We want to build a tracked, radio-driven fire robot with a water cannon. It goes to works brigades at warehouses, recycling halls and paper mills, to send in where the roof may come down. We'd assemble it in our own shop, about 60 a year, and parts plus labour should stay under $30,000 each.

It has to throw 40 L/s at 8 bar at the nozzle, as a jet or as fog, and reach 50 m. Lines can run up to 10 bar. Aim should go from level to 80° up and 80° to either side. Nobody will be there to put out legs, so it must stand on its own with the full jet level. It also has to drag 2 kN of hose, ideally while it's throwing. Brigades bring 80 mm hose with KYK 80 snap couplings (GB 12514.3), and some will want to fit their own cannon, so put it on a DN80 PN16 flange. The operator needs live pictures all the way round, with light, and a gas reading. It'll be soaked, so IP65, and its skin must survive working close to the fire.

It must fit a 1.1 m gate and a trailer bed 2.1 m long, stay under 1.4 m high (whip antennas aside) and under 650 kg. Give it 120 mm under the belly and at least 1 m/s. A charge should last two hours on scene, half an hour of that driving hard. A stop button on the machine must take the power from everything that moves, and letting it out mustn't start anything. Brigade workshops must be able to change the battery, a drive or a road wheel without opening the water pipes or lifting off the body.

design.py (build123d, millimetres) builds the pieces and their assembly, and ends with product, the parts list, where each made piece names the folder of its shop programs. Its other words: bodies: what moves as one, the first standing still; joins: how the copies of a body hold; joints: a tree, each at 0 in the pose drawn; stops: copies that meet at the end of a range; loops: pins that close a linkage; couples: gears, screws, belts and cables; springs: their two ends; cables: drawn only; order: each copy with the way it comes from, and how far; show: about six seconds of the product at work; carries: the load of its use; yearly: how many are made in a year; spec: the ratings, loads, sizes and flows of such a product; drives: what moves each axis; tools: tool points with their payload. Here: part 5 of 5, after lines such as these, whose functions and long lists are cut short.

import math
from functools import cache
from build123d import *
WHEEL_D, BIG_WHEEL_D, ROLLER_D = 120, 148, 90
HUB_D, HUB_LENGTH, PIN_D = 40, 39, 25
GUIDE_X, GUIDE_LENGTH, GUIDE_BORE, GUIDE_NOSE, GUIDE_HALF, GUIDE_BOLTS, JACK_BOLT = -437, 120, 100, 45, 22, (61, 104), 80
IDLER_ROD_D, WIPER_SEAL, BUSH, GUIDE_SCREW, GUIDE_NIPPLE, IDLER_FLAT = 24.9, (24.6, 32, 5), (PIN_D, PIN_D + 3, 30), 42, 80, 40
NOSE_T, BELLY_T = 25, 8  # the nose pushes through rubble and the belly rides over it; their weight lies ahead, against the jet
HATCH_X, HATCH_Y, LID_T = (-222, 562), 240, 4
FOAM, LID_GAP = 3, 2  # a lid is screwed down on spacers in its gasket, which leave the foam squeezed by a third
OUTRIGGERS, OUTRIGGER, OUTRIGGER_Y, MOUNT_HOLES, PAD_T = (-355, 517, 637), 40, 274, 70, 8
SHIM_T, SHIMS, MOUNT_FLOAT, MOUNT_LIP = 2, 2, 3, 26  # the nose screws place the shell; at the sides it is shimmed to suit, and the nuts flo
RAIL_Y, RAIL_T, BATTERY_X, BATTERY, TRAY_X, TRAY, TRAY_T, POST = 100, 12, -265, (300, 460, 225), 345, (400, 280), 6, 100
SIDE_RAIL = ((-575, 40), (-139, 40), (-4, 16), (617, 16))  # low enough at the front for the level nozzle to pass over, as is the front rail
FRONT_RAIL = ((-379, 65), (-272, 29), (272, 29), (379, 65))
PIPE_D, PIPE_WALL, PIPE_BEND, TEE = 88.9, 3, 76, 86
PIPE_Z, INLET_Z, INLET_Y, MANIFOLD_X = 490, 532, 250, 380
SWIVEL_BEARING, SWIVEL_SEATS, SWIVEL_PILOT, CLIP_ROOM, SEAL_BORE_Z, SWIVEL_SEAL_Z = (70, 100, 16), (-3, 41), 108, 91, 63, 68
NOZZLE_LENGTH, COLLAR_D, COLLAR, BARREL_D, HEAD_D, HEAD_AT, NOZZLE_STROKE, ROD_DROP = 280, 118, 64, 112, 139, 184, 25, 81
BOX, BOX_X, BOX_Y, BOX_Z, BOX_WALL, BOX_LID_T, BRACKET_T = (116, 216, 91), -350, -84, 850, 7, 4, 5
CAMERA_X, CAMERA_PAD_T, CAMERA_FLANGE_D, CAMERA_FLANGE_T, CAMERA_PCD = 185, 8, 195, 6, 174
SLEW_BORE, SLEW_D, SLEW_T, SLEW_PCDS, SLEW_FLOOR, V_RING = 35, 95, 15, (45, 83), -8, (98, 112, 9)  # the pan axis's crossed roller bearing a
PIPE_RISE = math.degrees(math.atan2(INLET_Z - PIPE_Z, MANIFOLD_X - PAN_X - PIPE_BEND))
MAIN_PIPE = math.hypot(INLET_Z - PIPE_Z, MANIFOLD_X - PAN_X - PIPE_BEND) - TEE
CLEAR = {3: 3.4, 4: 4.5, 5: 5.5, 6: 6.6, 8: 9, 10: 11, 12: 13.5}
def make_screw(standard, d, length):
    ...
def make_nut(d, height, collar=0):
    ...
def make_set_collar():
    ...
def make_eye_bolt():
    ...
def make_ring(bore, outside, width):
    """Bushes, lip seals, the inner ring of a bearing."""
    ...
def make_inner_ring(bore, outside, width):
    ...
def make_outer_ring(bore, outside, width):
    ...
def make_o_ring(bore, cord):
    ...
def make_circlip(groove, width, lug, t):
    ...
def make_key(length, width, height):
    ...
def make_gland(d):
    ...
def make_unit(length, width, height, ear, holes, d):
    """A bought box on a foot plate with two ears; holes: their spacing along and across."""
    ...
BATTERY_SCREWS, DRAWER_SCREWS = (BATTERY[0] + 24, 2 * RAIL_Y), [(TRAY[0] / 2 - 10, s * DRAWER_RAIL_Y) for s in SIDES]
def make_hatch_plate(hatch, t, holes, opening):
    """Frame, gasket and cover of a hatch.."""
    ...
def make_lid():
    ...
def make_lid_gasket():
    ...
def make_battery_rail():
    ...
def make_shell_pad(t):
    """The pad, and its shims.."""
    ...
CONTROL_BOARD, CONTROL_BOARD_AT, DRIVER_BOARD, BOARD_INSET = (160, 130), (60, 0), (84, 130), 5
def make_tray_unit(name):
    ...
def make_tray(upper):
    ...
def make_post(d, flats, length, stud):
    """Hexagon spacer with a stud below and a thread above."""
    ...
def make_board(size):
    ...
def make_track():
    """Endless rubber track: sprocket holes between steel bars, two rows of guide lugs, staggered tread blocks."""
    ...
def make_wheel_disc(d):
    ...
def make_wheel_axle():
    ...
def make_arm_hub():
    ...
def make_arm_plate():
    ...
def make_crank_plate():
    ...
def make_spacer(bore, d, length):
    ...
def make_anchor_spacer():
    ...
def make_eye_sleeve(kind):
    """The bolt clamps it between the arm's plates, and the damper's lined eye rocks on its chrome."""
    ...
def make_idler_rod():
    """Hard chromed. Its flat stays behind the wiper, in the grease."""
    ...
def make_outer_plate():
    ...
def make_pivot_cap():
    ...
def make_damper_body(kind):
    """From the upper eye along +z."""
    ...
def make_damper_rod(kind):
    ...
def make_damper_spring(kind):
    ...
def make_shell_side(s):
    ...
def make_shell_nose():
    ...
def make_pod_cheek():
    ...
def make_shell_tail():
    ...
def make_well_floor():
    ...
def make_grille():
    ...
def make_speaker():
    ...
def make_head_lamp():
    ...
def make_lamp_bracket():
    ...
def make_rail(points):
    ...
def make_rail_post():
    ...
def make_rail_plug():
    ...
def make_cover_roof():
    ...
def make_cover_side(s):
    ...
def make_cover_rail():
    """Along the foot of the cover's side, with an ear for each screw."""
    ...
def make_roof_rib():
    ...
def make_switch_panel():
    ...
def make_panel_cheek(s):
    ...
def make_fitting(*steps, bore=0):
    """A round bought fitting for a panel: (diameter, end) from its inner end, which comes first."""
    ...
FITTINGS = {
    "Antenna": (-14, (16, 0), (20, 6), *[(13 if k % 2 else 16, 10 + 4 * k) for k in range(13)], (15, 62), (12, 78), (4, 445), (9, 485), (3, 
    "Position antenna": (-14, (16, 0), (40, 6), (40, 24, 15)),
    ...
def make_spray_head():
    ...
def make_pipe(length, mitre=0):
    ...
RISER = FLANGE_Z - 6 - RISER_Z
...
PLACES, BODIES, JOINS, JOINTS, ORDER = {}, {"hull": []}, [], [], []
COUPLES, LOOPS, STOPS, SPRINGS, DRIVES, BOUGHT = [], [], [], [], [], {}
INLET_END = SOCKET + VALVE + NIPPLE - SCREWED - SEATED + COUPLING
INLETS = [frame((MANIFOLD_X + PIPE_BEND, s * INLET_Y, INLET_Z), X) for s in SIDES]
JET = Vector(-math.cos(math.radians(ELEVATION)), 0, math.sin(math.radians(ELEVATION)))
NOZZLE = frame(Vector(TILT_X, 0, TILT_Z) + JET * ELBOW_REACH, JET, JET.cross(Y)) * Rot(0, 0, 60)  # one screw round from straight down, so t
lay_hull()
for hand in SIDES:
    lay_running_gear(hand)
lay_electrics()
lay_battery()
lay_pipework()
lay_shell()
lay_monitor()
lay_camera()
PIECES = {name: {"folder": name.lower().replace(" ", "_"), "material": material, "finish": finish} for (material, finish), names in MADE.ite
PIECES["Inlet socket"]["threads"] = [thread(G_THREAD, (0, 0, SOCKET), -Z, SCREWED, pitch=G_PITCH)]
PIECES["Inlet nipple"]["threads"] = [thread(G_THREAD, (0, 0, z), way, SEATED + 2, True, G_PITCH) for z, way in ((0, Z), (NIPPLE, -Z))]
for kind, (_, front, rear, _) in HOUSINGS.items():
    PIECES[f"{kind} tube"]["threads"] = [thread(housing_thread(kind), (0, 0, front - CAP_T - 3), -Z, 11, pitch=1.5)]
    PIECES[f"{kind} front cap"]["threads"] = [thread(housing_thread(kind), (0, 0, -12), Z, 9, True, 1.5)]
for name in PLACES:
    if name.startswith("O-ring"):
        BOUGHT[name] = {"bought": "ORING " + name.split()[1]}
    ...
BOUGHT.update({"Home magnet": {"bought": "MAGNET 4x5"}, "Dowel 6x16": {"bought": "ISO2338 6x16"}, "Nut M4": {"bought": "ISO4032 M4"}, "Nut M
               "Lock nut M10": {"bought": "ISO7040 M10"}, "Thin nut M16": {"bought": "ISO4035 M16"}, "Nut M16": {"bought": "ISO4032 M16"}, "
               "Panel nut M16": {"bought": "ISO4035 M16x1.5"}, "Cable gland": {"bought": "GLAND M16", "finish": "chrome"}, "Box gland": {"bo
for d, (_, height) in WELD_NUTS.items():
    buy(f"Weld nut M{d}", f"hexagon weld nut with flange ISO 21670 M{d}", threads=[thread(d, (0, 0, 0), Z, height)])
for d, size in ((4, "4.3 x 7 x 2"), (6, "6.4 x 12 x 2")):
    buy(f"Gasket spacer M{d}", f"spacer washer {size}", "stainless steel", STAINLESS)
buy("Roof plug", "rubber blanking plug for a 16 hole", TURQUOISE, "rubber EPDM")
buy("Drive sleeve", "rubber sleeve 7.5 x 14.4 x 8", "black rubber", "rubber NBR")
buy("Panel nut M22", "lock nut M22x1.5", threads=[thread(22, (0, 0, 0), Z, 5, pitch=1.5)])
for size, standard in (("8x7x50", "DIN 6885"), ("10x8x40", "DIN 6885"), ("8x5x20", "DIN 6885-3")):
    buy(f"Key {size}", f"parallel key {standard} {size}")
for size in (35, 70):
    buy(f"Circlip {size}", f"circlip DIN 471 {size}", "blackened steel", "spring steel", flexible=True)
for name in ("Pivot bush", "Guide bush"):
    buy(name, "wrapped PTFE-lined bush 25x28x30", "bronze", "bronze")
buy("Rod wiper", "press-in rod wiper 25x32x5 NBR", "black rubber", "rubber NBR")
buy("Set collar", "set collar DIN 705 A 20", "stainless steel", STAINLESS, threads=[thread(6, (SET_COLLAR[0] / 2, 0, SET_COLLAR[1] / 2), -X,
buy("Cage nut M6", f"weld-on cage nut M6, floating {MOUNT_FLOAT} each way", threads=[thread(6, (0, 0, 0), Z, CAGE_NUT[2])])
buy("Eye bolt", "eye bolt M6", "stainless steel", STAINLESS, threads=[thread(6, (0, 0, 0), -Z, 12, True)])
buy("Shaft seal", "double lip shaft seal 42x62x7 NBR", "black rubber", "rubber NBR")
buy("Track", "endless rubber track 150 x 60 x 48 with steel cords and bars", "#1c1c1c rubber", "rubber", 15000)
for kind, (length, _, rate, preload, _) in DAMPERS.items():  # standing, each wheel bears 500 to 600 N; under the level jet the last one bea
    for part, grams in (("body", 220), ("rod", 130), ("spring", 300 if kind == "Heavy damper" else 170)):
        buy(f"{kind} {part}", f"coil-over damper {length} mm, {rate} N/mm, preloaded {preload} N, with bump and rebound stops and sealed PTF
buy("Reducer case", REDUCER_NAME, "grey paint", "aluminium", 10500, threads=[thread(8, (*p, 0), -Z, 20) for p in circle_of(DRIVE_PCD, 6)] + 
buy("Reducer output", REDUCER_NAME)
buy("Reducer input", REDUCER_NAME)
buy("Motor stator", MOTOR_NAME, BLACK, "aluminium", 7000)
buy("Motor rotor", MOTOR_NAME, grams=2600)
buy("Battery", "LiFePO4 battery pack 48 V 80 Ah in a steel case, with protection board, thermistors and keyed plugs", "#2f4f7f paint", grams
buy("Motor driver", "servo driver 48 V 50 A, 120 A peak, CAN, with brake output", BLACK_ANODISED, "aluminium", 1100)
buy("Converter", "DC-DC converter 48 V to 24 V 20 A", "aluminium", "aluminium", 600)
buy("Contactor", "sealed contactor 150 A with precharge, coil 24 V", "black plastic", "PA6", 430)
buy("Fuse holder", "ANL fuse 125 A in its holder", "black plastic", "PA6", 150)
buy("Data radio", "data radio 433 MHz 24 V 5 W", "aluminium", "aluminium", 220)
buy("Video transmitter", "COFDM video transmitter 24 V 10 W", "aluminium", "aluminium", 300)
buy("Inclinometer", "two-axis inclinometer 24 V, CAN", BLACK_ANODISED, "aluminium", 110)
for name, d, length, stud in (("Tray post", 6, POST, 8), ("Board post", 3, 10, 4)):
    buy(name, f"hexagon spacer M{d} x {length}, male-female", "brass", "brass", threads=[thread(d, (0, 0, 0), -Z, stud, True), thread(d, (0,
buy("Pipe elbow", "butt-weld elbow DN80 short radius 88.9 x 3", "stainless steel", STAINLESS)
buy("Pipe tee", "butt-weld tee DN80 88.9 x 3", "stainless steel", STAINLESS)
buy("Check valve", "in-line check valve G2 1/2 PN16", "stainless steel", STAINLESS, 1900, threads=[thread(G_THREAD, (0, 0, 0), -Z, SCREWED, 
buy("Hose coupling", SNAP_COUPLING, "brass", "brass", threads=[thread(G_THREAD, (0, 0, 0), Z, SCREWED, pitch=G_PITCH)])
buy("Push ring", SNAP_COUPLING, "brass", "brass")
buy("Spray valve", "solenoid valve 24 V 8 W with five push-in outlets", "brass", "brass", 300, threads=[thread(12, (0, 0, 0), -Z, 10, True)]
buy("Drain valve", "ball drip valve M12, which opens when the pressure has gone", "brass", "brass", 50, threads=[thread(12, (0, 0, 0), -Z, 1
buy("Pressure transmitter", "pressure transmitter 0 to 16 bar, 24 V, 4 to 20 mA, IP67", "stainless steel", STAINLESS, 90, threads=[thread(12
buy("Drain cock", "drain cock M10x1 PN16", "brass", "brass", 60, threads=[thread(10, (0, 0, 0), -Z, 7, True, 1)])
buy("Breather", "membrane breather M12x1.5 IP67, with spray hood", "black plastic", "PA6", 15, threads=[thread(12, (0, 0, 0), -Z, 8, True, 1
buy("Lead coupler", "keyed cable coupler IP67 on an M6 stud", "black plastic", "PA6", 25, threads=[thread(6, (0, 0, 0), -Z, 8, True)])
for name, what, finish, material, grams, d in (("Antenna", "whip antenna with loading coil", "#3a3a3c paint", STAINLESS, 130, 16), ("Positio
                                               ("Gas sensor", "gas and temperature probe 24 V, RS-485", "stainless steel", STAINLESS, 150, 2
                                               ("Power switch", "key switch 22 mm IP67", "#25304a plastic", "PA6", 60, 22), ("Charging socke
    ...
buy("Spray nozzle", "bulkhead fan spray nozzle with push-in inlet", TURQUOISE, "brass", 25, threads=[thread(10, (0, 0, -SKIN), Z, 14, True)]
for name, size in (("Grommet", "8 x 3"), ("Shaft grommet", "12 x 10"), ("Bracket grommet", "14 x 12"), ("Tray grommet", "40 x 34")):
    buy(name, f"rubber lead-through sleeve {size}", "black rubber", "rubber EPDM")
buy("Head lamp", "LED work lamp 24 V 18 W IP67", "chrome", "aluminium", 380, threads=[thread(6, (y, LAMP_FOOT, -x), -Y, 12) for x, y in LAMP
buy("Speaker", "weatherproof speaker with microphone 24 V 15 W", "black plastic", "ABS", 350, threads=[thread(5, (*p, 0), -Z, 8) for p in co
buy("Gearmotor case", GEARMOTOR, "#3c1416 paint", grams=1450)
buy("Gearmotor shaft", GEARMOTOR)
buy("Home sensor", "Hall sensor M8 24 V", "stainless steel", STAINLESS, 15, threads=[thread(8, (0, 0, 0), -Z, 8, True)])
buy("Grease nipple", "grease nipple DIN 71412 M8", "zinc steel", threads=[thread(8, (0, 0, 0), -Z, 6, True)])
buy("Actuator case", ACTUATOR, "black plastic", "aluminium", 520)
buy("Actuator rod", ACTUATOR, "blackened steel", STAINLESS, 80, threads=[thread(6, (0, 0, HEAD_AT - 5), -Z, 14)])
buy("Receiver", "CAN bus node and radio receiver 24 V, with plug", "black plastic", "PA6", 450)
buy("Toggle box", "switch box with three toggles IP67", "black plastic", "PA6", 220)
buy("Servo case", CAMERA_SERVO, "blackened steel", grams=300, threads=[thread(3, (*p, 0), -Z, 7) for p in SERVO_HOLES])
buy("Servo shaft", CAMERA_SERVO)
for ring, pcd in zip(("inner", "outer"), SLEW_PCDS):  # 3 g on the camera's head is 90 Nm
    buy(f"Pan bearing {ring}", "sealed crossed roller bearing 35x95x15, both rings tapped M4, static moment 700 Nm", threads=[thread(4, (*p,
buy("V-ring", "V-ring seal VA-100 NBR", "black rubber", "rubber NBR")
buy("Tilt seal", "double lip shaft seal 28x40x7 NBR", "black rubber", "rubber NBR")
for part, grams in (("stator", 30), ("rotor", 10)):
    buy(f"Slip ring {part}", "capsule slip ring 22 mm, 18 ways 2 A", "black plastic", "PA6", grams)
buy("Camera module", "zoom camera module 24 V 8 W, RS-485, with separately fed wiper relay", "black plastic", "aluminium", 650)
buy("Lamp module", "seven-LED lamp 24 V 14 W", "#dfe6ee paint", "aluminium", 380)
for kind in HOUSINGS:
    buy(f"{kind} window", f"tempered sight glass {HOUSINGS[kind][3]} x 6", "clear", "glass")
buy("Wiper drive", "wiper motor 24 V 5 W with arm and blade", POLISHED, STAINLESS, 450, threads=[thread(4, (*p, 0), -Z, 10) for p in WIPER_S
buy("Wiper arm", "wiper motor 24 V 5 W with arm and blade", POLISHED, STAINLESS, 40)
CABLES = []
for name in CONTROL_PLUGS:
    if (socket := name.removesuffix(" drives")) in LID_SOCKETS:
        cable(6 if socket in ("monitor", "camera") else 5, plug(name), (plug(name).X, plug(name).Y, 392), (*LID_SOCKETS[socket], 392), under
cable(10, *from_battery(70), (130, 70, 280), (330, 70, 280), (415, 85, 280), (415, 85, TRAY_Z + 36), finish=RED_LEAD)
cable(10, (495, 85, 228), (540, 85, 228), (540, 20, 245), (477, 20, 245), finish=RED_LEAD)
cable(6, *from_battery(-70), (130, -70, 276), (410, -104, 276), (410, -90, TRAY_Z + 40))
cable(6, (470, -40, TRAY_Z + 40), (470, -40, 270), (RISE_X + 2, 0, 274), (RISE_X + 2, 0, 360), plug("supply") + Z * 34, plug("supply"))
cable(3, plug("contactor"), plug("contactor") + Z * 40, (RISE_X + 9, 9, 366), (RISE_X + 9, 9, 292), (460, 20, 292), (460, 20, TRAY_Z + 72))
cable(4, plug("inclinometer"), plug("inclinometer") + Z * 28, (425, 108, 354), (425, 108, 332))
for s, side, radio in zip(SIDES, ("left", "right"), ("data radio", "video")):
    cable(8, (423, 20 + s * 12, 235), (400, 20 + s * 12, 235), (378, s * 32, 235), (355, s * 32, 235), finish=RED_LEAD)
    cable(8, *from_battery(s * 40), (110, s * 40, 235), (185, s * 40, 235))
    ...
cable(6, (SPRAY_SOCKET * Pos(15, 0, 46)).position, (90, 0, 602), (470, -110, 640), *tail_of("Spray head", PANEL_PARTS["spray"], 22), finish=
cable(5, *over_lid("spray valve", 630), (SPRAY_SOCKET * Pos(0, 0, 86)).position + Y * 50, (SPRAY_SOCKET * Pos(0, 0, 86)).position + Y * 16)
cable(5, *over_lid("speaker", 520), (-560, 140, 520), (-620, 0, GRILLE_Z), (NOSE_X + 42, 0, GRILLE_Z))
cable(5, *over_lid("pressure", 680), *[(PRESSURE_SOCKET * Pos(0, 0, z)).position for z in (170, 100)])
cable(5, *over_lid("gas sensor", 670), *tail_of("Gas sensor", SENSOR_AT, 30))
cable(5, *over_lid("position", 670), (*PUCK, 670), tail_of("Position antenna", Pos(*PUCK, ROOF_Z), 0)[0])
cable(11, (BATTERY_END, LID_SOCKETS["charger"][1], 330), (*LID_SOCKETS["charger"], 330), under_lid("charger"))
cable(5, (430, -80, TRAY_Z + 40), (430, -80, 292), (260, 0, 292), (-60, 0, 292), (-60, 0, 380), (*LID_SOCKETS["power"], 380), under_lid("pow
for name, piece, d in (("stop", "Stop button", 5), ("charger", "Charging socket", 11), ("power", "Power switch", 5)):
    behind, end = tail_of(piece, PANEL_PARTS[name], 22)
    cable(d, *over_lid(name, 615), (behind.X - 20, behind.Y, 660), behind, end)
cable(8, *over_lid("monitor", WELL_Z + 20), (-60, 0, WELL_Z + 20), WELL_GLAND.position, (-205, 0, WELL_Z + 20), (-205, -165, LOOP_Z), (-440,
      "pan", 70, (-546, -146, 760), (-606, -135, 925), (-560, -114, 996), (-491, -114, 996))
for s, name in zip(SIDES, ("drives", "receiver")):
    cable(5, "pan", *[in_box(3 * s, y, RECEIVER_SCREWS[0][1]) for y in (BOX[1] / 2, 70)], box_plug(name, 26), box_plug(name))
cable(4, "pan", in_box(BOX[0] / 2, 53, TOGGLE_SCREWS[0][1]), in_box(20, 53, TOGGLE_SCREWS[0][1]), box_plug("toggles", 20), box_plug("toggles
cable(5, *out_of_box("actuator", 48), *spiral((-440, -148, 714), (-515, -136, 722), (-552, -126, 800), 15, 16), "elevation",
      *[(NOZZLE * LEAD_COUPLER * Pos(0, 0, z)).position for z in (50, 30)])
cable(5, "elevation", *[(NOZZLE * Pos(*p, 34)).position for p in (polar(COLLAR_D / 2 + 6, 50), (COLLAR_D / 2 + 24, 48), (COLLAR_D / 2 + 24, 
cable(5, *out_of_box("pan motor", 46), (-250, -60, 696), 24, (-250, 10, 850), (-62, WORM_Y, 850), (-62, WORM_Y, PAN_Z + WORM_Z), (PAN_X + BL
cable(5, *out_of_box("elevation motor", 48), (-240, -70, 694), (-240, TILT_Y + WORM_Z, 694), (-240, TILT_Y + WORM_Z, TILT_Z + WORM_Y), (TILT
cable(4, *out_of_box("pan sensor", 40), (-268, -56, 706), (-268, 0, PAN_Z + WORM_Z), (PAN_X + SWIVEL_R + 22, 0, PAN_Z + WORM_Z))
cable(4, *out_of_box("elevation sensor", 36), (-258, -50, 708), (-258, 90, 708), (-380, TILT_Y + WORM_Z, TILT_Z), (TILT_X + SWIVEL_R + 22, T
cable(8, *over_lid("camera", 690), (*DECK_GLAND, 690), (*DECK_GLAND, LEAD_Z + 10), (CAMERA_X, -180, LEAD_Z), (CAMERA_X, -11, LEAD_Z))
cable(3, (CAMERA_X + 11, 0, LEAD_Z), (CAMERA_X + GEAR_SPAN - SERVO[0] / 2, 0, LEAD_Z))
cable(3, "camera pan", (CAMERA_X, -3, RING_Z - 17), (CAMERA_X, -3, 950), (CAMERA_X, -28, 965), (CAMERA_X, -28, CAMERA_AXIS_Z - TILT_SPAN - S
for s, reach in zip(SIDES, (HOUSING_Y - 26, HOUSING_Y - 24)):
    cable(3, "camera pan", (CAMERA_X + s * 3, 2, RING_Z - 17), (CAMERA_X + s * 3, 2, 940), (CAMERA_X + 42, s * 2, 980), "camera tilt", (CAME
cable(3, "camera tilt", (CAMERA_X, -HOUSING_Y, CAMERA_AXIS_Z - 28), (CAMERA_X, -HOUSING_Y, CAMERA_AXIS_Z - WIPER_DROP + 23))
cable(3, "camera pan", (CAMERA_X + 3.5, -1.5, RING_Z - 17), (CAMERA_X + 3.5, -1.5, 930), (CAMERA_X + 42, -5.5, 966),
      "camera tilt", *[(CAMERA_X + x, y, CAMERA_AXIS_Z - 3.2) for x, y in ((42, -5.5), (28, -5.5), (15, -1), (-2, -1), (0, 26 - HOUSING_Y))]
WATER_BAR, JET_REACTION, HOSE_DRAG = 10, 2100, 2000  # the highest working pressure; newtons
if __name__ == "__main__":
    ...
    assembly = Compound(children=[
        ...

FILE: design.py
        *[place * make_arm_plate() for place in PLACES["Arm plate"]],  # Arm plate
        *[place * make_arm_hub() for place in PLACES["Arm hub"]],  # Arm hub
        *[place * make_ring(*BUSH) for place in PLACES["Pivot bush"]],  # Pivot bush
        *[place * make_wheel_axle() for place in PLACES["Wheel axle"]],  # Wheel axle
        *[place * make_inner_ring(20, 47, 14) for place in PLACES["Bearing 6204 inner"]],  # Bearing 6204 inner
        *[place * make_outer_ring(20, 47, 14) for place in PLACES["Bearing 6204 outer"]],  # Bearing 6204 outer
        *[place * make_wheel_disc(WHEEL_D) for place in PLACES["Wheel disc"]],  # Wheel disc
        *[place * make_damper_body("Damper") for place in PLACES["Damper body"]],  # Damper body
        *[place * make_damper_rod("Damper") for place in PLACES["Damper rod"]],  # Damper rod
        *[place * make_damper_spring("Damper") for place in PLACES["Damper spring"]],  # Damper spring
        *[place * make_damper_body("Heavy damper") for place in PLACES["Heavy damper body"]],  # Heavy damper body
        *[place * make_damper_rod("Heavy damper") for place in PLACES["Heavy damper rod"]],  # Heavy damper rod
        *[place * make_damper_spring("Heavy damper") for place in PLACES["Heavy damper spring"]],  # Heavy damper spring
        *[place * make_eye_sleeve("Damper") for place in PLACES["Eye sleeve"]],  # Eye sleeve
        *[place * make_screw("DIN931", 10, 60) for place in PLACES["Shank bolt M10x60"]],  # Shank bolt M10x60
        *[place * make_nut(10, 8.4, 3) for place in PLACES["Lock nut M10"]],  # Lock nut M10
        *[place * make_crank_plate() for place in PLACES["Crank plate"]],  # Crank plate
        *[place * make_wheel_disc(BIG_WHEEL_D) for place in PLACES["Large wheel disc"]],  # Large wheel disc
        *[place * make_damper_body("Short damper") for place in PLACES["Short damper body"]],  # Short damper body
        *[place * make_damper_rod("Short damper") for place in PLACES["Short damper rod"]],  # Short damper rod
        *[place * make_damper_spring("Short damper") for place in PLACES["Short damper spring"]],  # Short damper spring
        *[place * make_eye_sleeve("Short damper") for place in PLACES["Long eye sleeve"]],  # Long eye sleeve
        *[place * make_screw("DIN931", 10, 75) for place in PLACES["Shank bolt M10x75"]],  # Shank bolt M10x75
        *[place * make_spacer(PIN_D + 0.5, 31, 40) for place in PLACES["Pivot spacer"]],  # Pivot spacer
        *[place * make_anchor_spacer() for place in PLACES["Anchor spacer"]],  # Anchor spacer
        *[place * make_set_collar() for place in PLACES["Set collar"]],  # Set collar
        *[place * make_idler_rod() for place in PLACES["Idler rod"]],  # Idler rod
        *[place * make_nut(16, 8) for place in PLACES["Thin nut M16"]],  # Thin nut M16
        *[place * make_screw("ISO4017", 16, JACK_BOLT) for place in PLACES["Hexagon bolt M16x80"]],  # Hexagon bolt M16x80
        *[place * make_screw("ISO4026", 8, 12) for place in PLACES["Set screw M8x12"]],  # Set screw M8x12
        *[place * make_track() for place in PLACES["Track"]],  # Track
        *[place * make_outer_plate() for place in PLACES["Outer plate"]],  # Outer plate
        *[place * make_pivot_cap() for place in PLACES["Pivot cap"]],  # Pivot cap
        *[place * make_screw("ISO10642", 10, 30) for place in PLACES["Countersunk screw M10x30"]],  # Countersunk screw M10x30
        *[place * make_unit(*BATTERY, 22, BATTERY_SCREWS, 6) for place in PLACES["Battery"]],  # Battery
        *[place * make_screw("ISO4762", 6, 12) for place in PLACES["Cap screw M6x12"]],  # Cap screw M6x12
        *[place * make_tray(False) for place in PLACES["Lower tray"]],  # Lower tray
        *[place * make_screw("ISO4762", 6, 16) for place in PLACES["Cap screw M6x16"]],  # Cap screw M6x16
        *[place * make_tray_unit("Motor driver") for place in PLACES["Motor driver"]],  # Motor driver
        *[place * make_tray_unit("Converter") for place in PLACES["Converter"]],  # Converter
        *[place * make_tray_unit("Contactor") for place in PLACES["Contactor"]],  # Contactor
        *[place * make_tray_unit("Fuse holder") for place in PLACES["Fuse holder"]],  # Fuse holder
        *[place * make_screw("ISO4762", 4, 8) for place in PLACES["Cap screw M4x8"]],  # Cap screw M4x8
        *[place * make_post(6, 10, POST, 8) for place in PLACES["Tray post"]],  # Tray post
        *[place * make_tray(True) for place in PLACES["Upper tray"]],  # Upper tray
        *[place * make_tray_unit("Data radio") for place in PLACES["Data radio"]],  # Data radio
        *[place * make_tray_unit("Video transmitter") for place in PLACES["Video transmitter"]],  # Video transmitter
        *[place * make_tray_unit("Inclinometer") for place in PLACES["Inclinometer"]],  # Inclinometer
        *[place * make_ring(34, 39.9, 8) for place in PLACES["Tray grommet"]],  # Tray grommet
        *[place * make_post(3, 5.5, 10, 4) for place in PLACES["Board post"]],  # Board post

        *[place * make_board(CONTROL_BOARD) for place in PLACES["Control board"]],  # Control board
        *[place * make_screw("ISO4762", 3, 6) for place in PLACES["Cap screw M3x6"]],  # Cap screw M3x6
        *[place * make_ring(6.4, 12, LID_GAP) for place in PLACES["Gasket spacer M6"]],  # Gasket spacer M6
        *[place * make_lid_gasket() for place in PLACES["Lid gasket"]],  # Lid gasket
        *[place * make_lid() for place in PLACES["Lid"]],  # Lid
        *[place * make_fitting(*FITTINGS["Lid connector"]) for place in PLACES["Lid connector"]],  # Lid connector
        *[place * make_fitting(*FITTINGS["Antenna connector"]) for place in PLACES["Antenna connector"]],  # Antenna connector
        *[place * make_fitting(*FITTINGS["Charge connector"]) for place in PLACES["Charge connector"]],  # Charge connector
        *[place * make_gland(16) for place in PLACES["Cable gland"]],  # Cable gland
        *[place * make_fitting(*FITTINGS["Hull breather"]) for place in PLACES["Hull breather"]],  # Hull breather
        *[place * make_hatch_plate("tail", FOAM, 12.4, True) for place in PLACES["Hatch gasket"]],  # Hatch gasket
        *[place * make_hatch_plate("tail", LID_T, CLEAR[6], False) for place in PLACES["Hatch cover"]],  # Hatch cover
        *[place * make_hatch_plate("belly", BELLY_T, CLEAR[6], False) for place in PLACES["Belly cover"]],  # Belly cover
        *[place * make_battery_rail() for place in PLACES["Battery rail"]],  # Battery rail
        *[place * make_hatch_plate("belly", FOAM, 12.4, True) for place in PLACES["Belly gasket"]],  # Belly gasket
        *[place * make_screw("ISO7380", 6, 30) for place in PLACES["Button screw M6x30"]],  # Button screw M6x30
        *[place * make_pipe_elbow() for place in PLACES["Pipe elbow"]],  # Pipe elbow
        *[place * make_pipe(RISER) for place in PLACES["Riser"]],  # Riser
        *[place * make_pedestal_top() for place in PLACES["Pedestal top"]],  # Pedestal top
        *[place * make_riser_flange() for place in PLACES["Riser flange"]],  # Riser flange
        *[place * make_pipe(MAIN_PIPE, PIPE_RISE) for place in PLACES["Main pipe"]],  # Main pipe
        *[place * make_pedestal_leg() for place in PLACES["Pedestal leg"]],  # Pedestal leg
        *[place * make_pipe_stand() for place in PLACES["Pipe stand"]],  # Pipe stand
        *[place * make_branch_socket() for place in PLACES["Branch socket"]],  # Branch socket
        *[place * make_pipe_tee() for place in PLACES["Pipe tee"]],  # Pipe tee
        *[place * make_pipe(INLET_Y - PIPE_BEND - TEE) for place in PLACES["Cross pipe"]],  # Cross pipe
        *[place * make_inlet_socket() for place in PLACES["Inlet socket"]],  # Inlet socket
        *[place * make_check_valve() for place in PLACES["Check valve"]],  # Check valve
        *[place * make_spray_valve() for place in PLACES["Spray valve"]],  # Spray valve
        *[place * make_fitting(*FITTINGS["Drain valve"]) for place in PLACES["Drain valve"]],  # Drain valve
        *[place * make_fitting(*FITTINGS["Pressure transmitter"]) for place in PLACES["Pressure transmitter"]],  # Pressure transmitter
        *[place * make_screw("ISO4762", 6, 20) for place in PLACES["Cap screw M6x20"]],  # Cap screw M6x20
        *[place * make_shell_nose() for place in PLACES["Shell nose"]],  # Shell nose
        *[place * make_pod_cheek() for place in PLACES["Pod cheek"]],  # Pod cheek
        *[place * make_lamp_bracket() for place in PLACES["Lamp bracket"]],  # Lamp bracket
        *[place * make_shell_side(-1) for place in PLACES["Shell side left"]],  # Shell side left
        *[place * make_shell_side(1) for place in PLACES["Shell side right"]],  # Shell side right
        *[place * make_well_floor() for place in PLACES["Well floor"]],  # Well floor
        *[place * make_shell_tail() for place in PLACES["Shell tail"]],  # Shell tail
        *[place * make_shell_pad(PAD_T) for place in PLACES["Shell pad"]],  # Shell pad
        *[place * make_shell_pad(SHIM_T) for place in PLACES["Shell shim"]],  # Shell shim
        *[place * make_rail_post() for place in PLACES["Rail post"]],  # Rail post
        *[place * make_rail(SIDE_RAIL) for place in PLACES["Side rail"]],  # Side rail
        *[place * make_rail(FRONT_RAIL) for place in PLACES["Front rail"]],  # Front rail
        *[place * make_rail_plug() for place in PLACES["Rail plug"]],  # Rail plug
        *[place * make_head_lamp() for place in PLACES["Head lamp"]],  # Head lamp
        *[place * make_speaker() for place in PLACES["Speaker"]],  # Speaker
        *[place * make_grille() for place in PLACES["Grille"]],  # Grille
        *[place * make_screw("ISO7380", 5, 12) for place in PLACES["Button screw M5x12"]],  # Button screw M5x12
        *[place * make_fitting(*FITTINGS["Spray nozzle"]) for place in PLACES["Spray nozzle"]],  # Spray nozzle
        *[place * make_nut(10, 5) for place in PLACES["Panel nut M10"]],  # Panel nut M10
        *[place * make_nut(16, 8) for place in PLACES["Panel nut M16"]],  # Panel nut M16
        *[place * make_cover_roof() for place in PLACES["Cover roof"]],  # Cover roof
        *[place * make_cover_side(-1) for place in PLACES["Cover side left"]],  # Cover side left
        *[place * make_cover_side(1) for place in PLACES["Cover side right"]],  # Cover side right
        *[place * make_roof_rib() for place in PLACES["Roof rib"]],  # Roof rib
        *[place * make_cover_rail() for place in PLACES["Cover rail"]],  # Cover rail
        *[place * make_camera_plate(225, CAMERA_PAD_T, False, 8) for place in PLACES["Camera pad"]],  # Camera pad
        *[place * make_switch_panel() for place in PLACES["Switch panel"]],  # Switch panel
        *[place * make_panel_cheek(-1) for place in PLACES["Panel cheek left"]],  # Panel cheek left
        *[place * make_panel_cheek(1) for place in PLACES["Panel cheek right"]],  # Panel cheek right
        *[place * make_fitting(*FITTINGS["Stop button"]) for place in PLACES["Stop button"]],  # Stop button
        *[place * make_nut(22, 5) for place in PLACES["Panel nut M22"]],  # Panel nut M22
        *[place * make_fitting(*FITTINGS["Power switch"]) for place in PLACES["Power switch"]],  # Power switch
        *[place * make_fitting(*FITTINGS["Charging socket"]) for place in PLACES["Charging socket"]],  # Charging socket
        *[place * make_spray_head() for place in PLACES["Spray head"]],  # Spray head
        *[place * make_fitting(*FITTINGS["Gas sensor"]) for place in PLACES["Gas sensor"]],  # Gas sensor
        *[place * make_fitting(*FITTINGS["Position antenna"]) for place in PLACES["Position antenna"]],  # Position antenna
        *[place * make_fitting(*FITTINGS["Antenna"]) for place in PLACES["Antenna"]],  # Antenna
        *[place * make_screw("ISO7380", 6, 25) for place in PLACES["Button screw M6x25"]],  # Button screw M6x25
        *[place * make_screw("ISO7380", 6, 12) for place in PLACES["Button screw M6x12"]],  # Button screw M6x12
        *[place * make_inlet_nipple() for place in PLACES["Inlet nipple"]],  # Inlet nipple
        *[place * make_hose_coupling() for place in PLACES["Hose coupling"]],  # Hose coupling
        *[place * make_push_ring() for place in PLACES["Push ring"]],  # Push ring
        *[place * make_fitting(*FITTINGS["Roof plug"]) for place in PLACES["Roof plug"]],  # Roof plug
        *[place * make_monitor_base() for place in PLACES["Monitor base"]],  # Monitor base
        *[place * make_eye_bolt() for place in PLACES["Eye bolt"]],  # Eye bolt
        *[place * make_screw("ISO4017", 16, 60) for place in PLACES["Hexagon bolt M16x60"]],  # Hexagon bolt M16x60
        *[place * make_o_ring(76, 2.5) for place in PLACES["O-ring 76x2.5"]],  # O-ring 76x2.5
        *[place * make_swivel_spigot() for place in PLACES["Swivel spigot"]],  # Swivel spigot
        *[place * make_screw("ISO10642", 6, 20) for place in PLACES["Countersunk screw M6x20"]],  # Countersunk screw M6x20
        *[place * make_swivel_cap() for place in PLACES["Swivel cap"]],  # Swivel cap
        *[place * make_screw("ISO4762", 8, 8) for place in PLACES["Cap screw M8x8"]],  # Cap screw M8x8
        *[place * make_inner_ring(*SWIVEL_BEARING) for place in PLACES["Bearing 61914 inner"]],  # Bearing 61914 inner
        *[place * make_outer_ring(*SWIVEL_BEARING) for place in PLACES["Bearing 61914 outer"]],  # Bearing 61914 outer
        *[place * make_key(20, 8, 5) for place in PLACES["Key 8x5x20"]],  # Key 8x5x20
        *[place * make_worm_wheel() for place in PLACES["Worm wheel"]],  # Worm wheel
        *[place * make_fitting(*FITTINGS["Home magnet"]) for place in PLACES["Home magnet"]],  # Home magnet
        *[place * make_circlip(67, 6.6, 8.1, 2.5) for place in PLACES["Circlip 70"]],  # Circlip 70
        *[place * make_o_ring(66, 2.5) for place in PLACES["O-ring 66x2.5"]],  # O-ring 66x2.5
        *[place * make_swivel_housing() for place in PLACES["Swivel housing"]],  # Swivel housing
        *[place * make_screw("ISO4762", 6, 85) for place in PLACES["Cap screw M6x85"]],  # Cap screw M6x85
        *[place * make_worm() for place in PLACES["Worm"]],  # Worm
        *[place * make_inner_ring(12, 32, 10) for place in PLACES["Bearing 6201 inner"]],  # Bearing 6201 inner
        *[place * make_outer_ring(12, 32, 10) for place in PLACES["Bearing 6201 outer"]],  # Bearing 6201 outer
        *[place * make_worm_cover() for place in PLACES["Worm cover"]],  # Worm cover
        *[place * make_gearmotor_case() for place in PLACES["Gearmotor case"]],  # Gearmotor case
        *[place * make_gearmotor_shaft() for place in PLACES["Gearmotor shaft"]],  # Gearmotor shaft
        *[place * make_screw("ISO4762", 4, 16) for place in PLACES["Cap screw M4x16"]],  # Cap screw M4x16
        *[place * make_screw("ISO4762", 4, 12) for place in PLACES["Cap screw M4x12"]],  # Cap screw M4x12
        *[place * make_fitting(*FITTINGS["Home sensor"]) for place in PLACES["Home sensor"]],  # Home sensor
        *[place * make_fitting(*FITTINGS["Grease nipple"]) for place in PLACES["Grease nipple"]],  # Grease nipple
        *[place * make_box_bracket() for place in PLACES["Box bracket"]],  # Box bracket
        *[place * make_screw("ISO4762", 6, 90) for place in PLACES["Cap screw M6x90"]],  # Cap screw M6x90
        *[place * make_screw("ISO4762", 6, 80) for place in PLACES["Cap screw M6x80"]],  # Cap screw M6x80
        *[place * make_nozzle_elbow() for place in PLACES["Nozzle elbow"]],  # Nozzle elbow
        *[place * make_fitting(*FITTINGS["Dowel"]) for place in PLACES["Dowel 6x16"]],  # Dowel 6x16
        *[place * make_screw("ISO4026", 6, 30) for place in PLACES["Set screw M6x30"]],  # Set screw M6x30
        *[place * make_side_elbow() for place in PLACES["Side elbow"]],  # Side elbow
        *[place * make_fitting(*FITTINGS["Drain cock"]) for place in PLACES["Drain cock"]],  # Drain cock
        *[place * make_nut(6, 5.2) for place in PLACES["Nut M6"]],  # Nut M6
        *[place * make_monitor_arch() for place in PLACES["Monitor arch"]],  # Monitor arch
        *[place * make_nozzle_body() for place in PLACES["Nozzle body"]],  # Nozzle body
        *[place * make_nozzle_spider() for place in PLACES["Nozzle spider"]],  # Nozzle spider
        *[place * make_nozzle_stem() for place in PLACES["Nozzle stem"]],  # Nozzle stem
        *[place * make_screw("ISO4017", 8, 25) for place in PLACES["Hexagon bolt M8x25"]],  # Hexagon bolt M8x25
        *[place * make_nozzle_baffle() for place in PLACES["Nozzle baffle"]],  # Nozzle baffle
        *[place * make_o_ring(72, 2.5) for place in PLACES["O-ring 72x2.5"]],  # O-ring 72x2.5
        *[place * make_nozzle_sleeve() for place in PLACES["Nozzle sleeve"]],  # Nozzle sleeve
        *[place * make_nozzle_head() for place in PLACES["Nozzle head"]],  # Nozzle head
        *[place * make_sleeve_lug() for place in PLACES["Sleeve lug"]],  # Sleeve lug
        *[place * make_actuator_case() for place in PLACES["Actuator case"]],  # Actuator case
        *[place * make_actuator_rod() for place in PLACES["Actuator rod"]],  # Actuator rod
        *[place * make_fitting(*FITTINGS["Lead coupler"]) for place in PLACES["Lead coupler"]],  # Lead coupler
        *[place * make_screw("ISO4762", 5, 40) for place in PLACES["Cap screw M5x40"]],  # Cap screw M5x40
        *[place * make_control_box() for place in PLACES["Control box"]],  # Control box
        *[place * make_screw("ISO4762", 5, 12) for place in PLACES["Cap screw M5x12"]],  # Cap screw M5x12
        *[place * make_board(DRIVER_BOARD) for place in PLACES["Driver board"]],  # Driver board
        *[place * make_gland(12) for place in PLACES["Box gland"]],  # Box gland
        *[place * make_unit_gasket("Receiver") for place in PLACES["Receiver gasket"]],  # Receiver gasket
        *[place * make_unit_gasket("Toggle box") for place in PLACES["Toggle box gasket"]],  # Toggle box gasket
        *[place * make_receiver() for place in PLACES["Receiver"]],  # Receiver
        *[place * make_screw("ISO4762", 4, 40) for place in PLACES["Cap screw M4x40"]],  # Cap screw M4x40
        *[place * make_toggle_box() for place in PLACES["Toggle box"]],  # Toggle box
        *[place * make_box_lid(FOAM, BOX_WALL) for place in PLACES["Box gasket"]],  # Box gasket
        *[place * make_ring(4.3, 7, LID_GAP) for place in PLACES["Gasket spacer M4"]],  # Gasket spacer M4
        *[place * make_box_lid(BOX_LID_T) for place in PLACES["Box lid"]],  # Box lid
        *[place * make_screw("ISO7380", 4, 12) for place in PLACES["Button screw M4x12"]],  # Button screw M4x12
        *[place * make_drive_guard() for place in PLACES["Drive guard"]],  # Drive guard
        *[place * make_guard_cover() for place in PLACES["Guard cover"]],  # Guard cover
        *[place * make_fitting(*FITTINGS["Breather"]) for place in PLACES["Breather"]],  # Breather
        *[place * make_nut(4, 3.2) for place in PLACES["Nut M4"]],  # Nut M4
        *[place * make_flange_gasket() for place in PLACES["Flange gasket"]],  # Flange gasket
        *[place * make_nut(16, 14.8) for place in PLACES["Nut M16"]],  # Nut M16
        *[place * make_pan_spindle() for place in PLACES["Pan spindle"]],  # Pan spindle
        *[place * make_slewing_ring(False) for place in PLACES["Pan bearing inner"]],  # Pan bearing inner
        *[place * make_slewing_ring(True) for place in PLACES["Pan bearing outer"]],  # Pan bearing outer
        *[place * make_screw("ISO10642", 4, 25) for place in PLACES["Countersunk screw M4x25"]],  # Countersunk screw M4x25
        *[place * make_v_ring() for place in PLACES["V-ring"]],  # V-ring
        *[place * make_tilt_bracket() for place in PLACES["Tilt bracket"]],  # Tilt bracket
        *[place * make_ring(12, 13.9, 5) for place in PLACES["Bracket grommet"]],  # Bracket grommet
        *[place * make_screw("ISO4762", 4, 10) for place in PLACES["Cap screw M4x10"]],  # Cap screw M4x10
        *[place * make_servo_case() for place in PLACES["Servo case"]],  # Servo case
        *[place * make_servo_shaft() for place in PLACES["Servo shaft"]],  # Servo shaft
        *[place * make_screw("ISO4762", 3, 8) for place in PLACES["Cap screw M3x8"]],  # Cap screw M3x8
        *[place * make_camera_pinion() for place in PLACES["Camera pinion"]],  # Camera pinion
        *[place * make_screw("ISO4026", 3, 5) for place in PLACES["Set screw M3x5"]],  # Set screw M3x5
        *[place * make_camera_column() for place in PLACES["Camera column"]],  # Camera column
        *[place * make_screw("ISO10642", 4, 20) for place in PLACES["Countersunk screw M4x20"]],  # Countersunk screw M4x20
        *[place * make_camera_gear() for place in PLACES["Camera gear"]],  # Camera gear
        *[place * make_tilt_shaft() for place in PLACES["Tilt shaft"]],  # Tilt shaft
        *[place * make_screw("ISO4026", 4, 8) for place in PLACES["Set screw M4x8"]],  # Set screw M4x8
        *[place * make_ring(10, 11.9, 6) for place in PLACES["Shaft grommet"]],  # Shaft grommet
        *[place * make_tilt_boss() for place in PLACES["Tilt boss"]],  # Tilt boss
        *[place * make_inner_ring(25, 37, 7) for place in PLACES["Bearing 6805 inner"]],  # Bearing 6805 inner
        *[place * make_outer_ring(25, 37, 7) for place in PLACES["Bearing 6805 outer"]],  # Bearing 6805 outer
        *[place * make_ring(28, 40, 7) for place in PLACES["Tilt seal"]],  # Tilt seal
        *[place * make_column_lid() for place in PLACES["Column lid"]],  # Column lid
        *[place * make_screw("ISO10642", 4, 12) for place in PLACES["Countersunk screw M4x12"]],  # Countersunk screw M4x12
        *[place * make_bearing_plate() for place in PLACES["Bearing plate"]],  # Bearing plate
        *[place * make_camera_base() for place in PLACES["Camera base"]],  # Camera base
        *[place * make_rating_plate() for place in PLACES["Rating plate"]],  # Rating plate
        *[place * make_screw("ISO4026", 6, 6) for place in PLACES["Set screw M6x6"]],  # Set screw M6x6
        *[place * make_pan_motor_plate() for place in PLACES["Pan motor plate"]],  # Pan motor plate
        *[place * make_slip_ring_stator() for place in PLACES["Slip ring stator"]],  # Slip ring stator
        *[place * make_slip_ring_rotor() for place in PLACES["Slip ring rotor"]],  # Slip ring rotor
        *[place * make_ring(7.5, 14.4, 8) for place in PLACES["Drive sleeve"]],  # Drive sleeve
        *[place * make_spacer(4.5, 8, SLEW_FLOOR - PAN_PLATE_Z) for place in PLACES["Plate spacer"]],  # Plate spacer
        *[place * make_screw("ISO4762", 4, 30) for place in PLACES["Cap screw M4x30"]],  # Cap screw M4x30
        *[place * make_camera_plate(CAMERA_FLANGE_D, CAMERA_FLANGE_T, True, CLEAR[8]) for place in PLACES["Camera flange"]],  # Camera flange
        *[place * make_fitting(*FITTINGS["Flameproof gland"], bore=10) for place in PLACES["Flameproof gland"]],  # Flameproof gland
        *[place * make_screw("ISO4017", 8, 16) for place in PLACES["Hexagon bolt M8x16"]],  # Hexagon bolt M8x16
        *[place * make_housing_tube("Camera") for place in PLACES["Camera tube"]],  # Camera tube
        *[place * make_housing_hub("Camera") for place in PLACES["Camera hub"]],  # Camera hub
        *[place * make_shield_post() for place in PLACES["Shield post"]],  # Shield post
        *[place * make_wiper_bracket() for place in PLACES["Wiper bracket"]],  # Wiper bracket
        *[place * make_ring(3, 7.9, 6) for place in PLACES["Grommet"]],  # Grommet
        *[place * make_rear_cap("Camera") for place in PLACES["Camera rear cap"]],  # Camera rear cap
        *[place * make_o_ring(109, 2) for place in PLACES["O-ring 109x2"]],  # O-ring 109x2
        *[place * make_o_ring(112, 1.5) for place in PLACES["O-ring 112x1.5"]],  # O-ring 112x1.5
        *[place * make_module("Camera") for place in PLACES["Camera module"]],  # Camera module
        *[place * make_screw("ISO10642", 4, 8) for place in PLACES["Countersunk screw M4x8"]],  # Countersunk screw M4x8
        *[place * make_front_cap("Camera") for place in PLACES["Camera front cap"]],  # Camera front cap
        *[place * make_window("Camera") for place in PLACES["Camera window"]],  # Camera window
        *[place * make_wiper_case() for place in PLACES["Wiper drive"]],  # Wiper drive
        *[place * make_wiper_arm() for place in PLACES["Wiper arm"]],  # Wiper arm
        *[place * make_sunshield("Camera") for place in PLACES["Camera sunshield"]],  # Camera sunshield
        *[place * make_screw("ISO7380", 4, 8) for place in PLACES["Button screw M4x8"]],  # Button screw M4x8
        *[place * make_screw("ISO4026", 6, 10) for place in PLACES["Set screw M6x10"]],  # Set screw M6x10
        *[place * make_housing_tube("Lamp") for place in PLACES["Lamp tube"]],  # Lamp tube
        *[place * make_housing_hub("Lamp") for place in PLACES["Lamp hub"]],  # Lamp hub
        *[place * make_rear_cap("Lamp") for place in PLACES["Lamp rear cap"]],  # Lamp rear cap
        *[place * make_o_ring(93, 2) for place in PLACES["O-ring 93x2"]],  # O-ring 93x2
        *[place * make_o_ring(96, 1.5) for place in PLACES["O-ring 96x1.5"]],  # O-ring 96x1.5
        *[place * make_module("Lamp") for place in PLACES["Lamp module"]],  # Lamp module
        *[place * make_front_cap("Lamp") for place in PLACES["Lamp front cap"]],  # Lamp front cap
        *[place * make_window("Lamp") for place in PLACES["Lamp window"]],  # Lamp window
        *[place * make_sunshield("Lamp") for place in PLACES["Lamp sunshield"]],  # Lamp sunshield
    ])

product = {
    "name": "Tracked firefighting robot",
    "yearly": 60,
    "pieces": {**PIECES, **BOUGHT},
    "bodies": BODIES,
    "joins": JOINS,
    "joints": JOINTS,
    "stops": STOPS,
    "loops": LOOPS,
    "couples": COUPLES,
    "springs": SPRINGS,
    "drives": DRIVES,
    "tools": [{"on": "Nozzle head-1", "at": list((NOZZLE * Pos(0, 0, NOZZLE_LENGTH)).position), "payload_kg": 2}],  # the water that stands in the nozzle and elbow
    "carries": [{"on": ["Nozzle body-1"], "newtons": JET_REACTION, "way": list(-JET)}, {"on": ["Hose coupling-1", "Hose coupling-2"], "newtons": HOSE_DRAG, "way": [1, 0, 0]}],
    "cables": CABLES,
    "order": ORDER,
    "show": [{"move": {"left track": 360, "right track": 360}, "seconds": 1.5, "steady": True},  # a turn of the sprockets is 660 mm of travel
             {"light": True, "move": {"camera pan": 50, "camera tilt": -15, "wiper": -50}, "seconds": 1},
             {"move": {"pan": 50, "elevation": -25, "wiper": 0}, "seconds": 1.2},
             {"move": {"pan": -50, "elevation": 30, "nozzle sleeve": NOZZLE_STROKE, "camera pan": -50, "camera tilt": 25}, "seconds": 2},
             {"move": {"pan": 0, "elevation": 0, "nozzle sleeve": 0, "camera pan": 0, "camera tilt": 0}, "seconds": 1.2}],
    "spec": {"grams": 500000,
             "volts": 48, "watts": 4000, "ip": 65,
             "flows": [{"of": "water", "bar": WATER_BAR, "in": list((p * Pos(0, 0, INLET_END - 10)).position), "out": list((NOZZLE * Pos(45, 0, NOZZLE_LENGTH - 4)).position), "bore": 5} for p in INLETS],  # the throat is a ring 5.8 wide
             "loads": [{"in": copy, "bar": WATER_BAR} for copy in ("Main pipe-1", "Monitor arch-1", "Nozzle body-1")]},
}
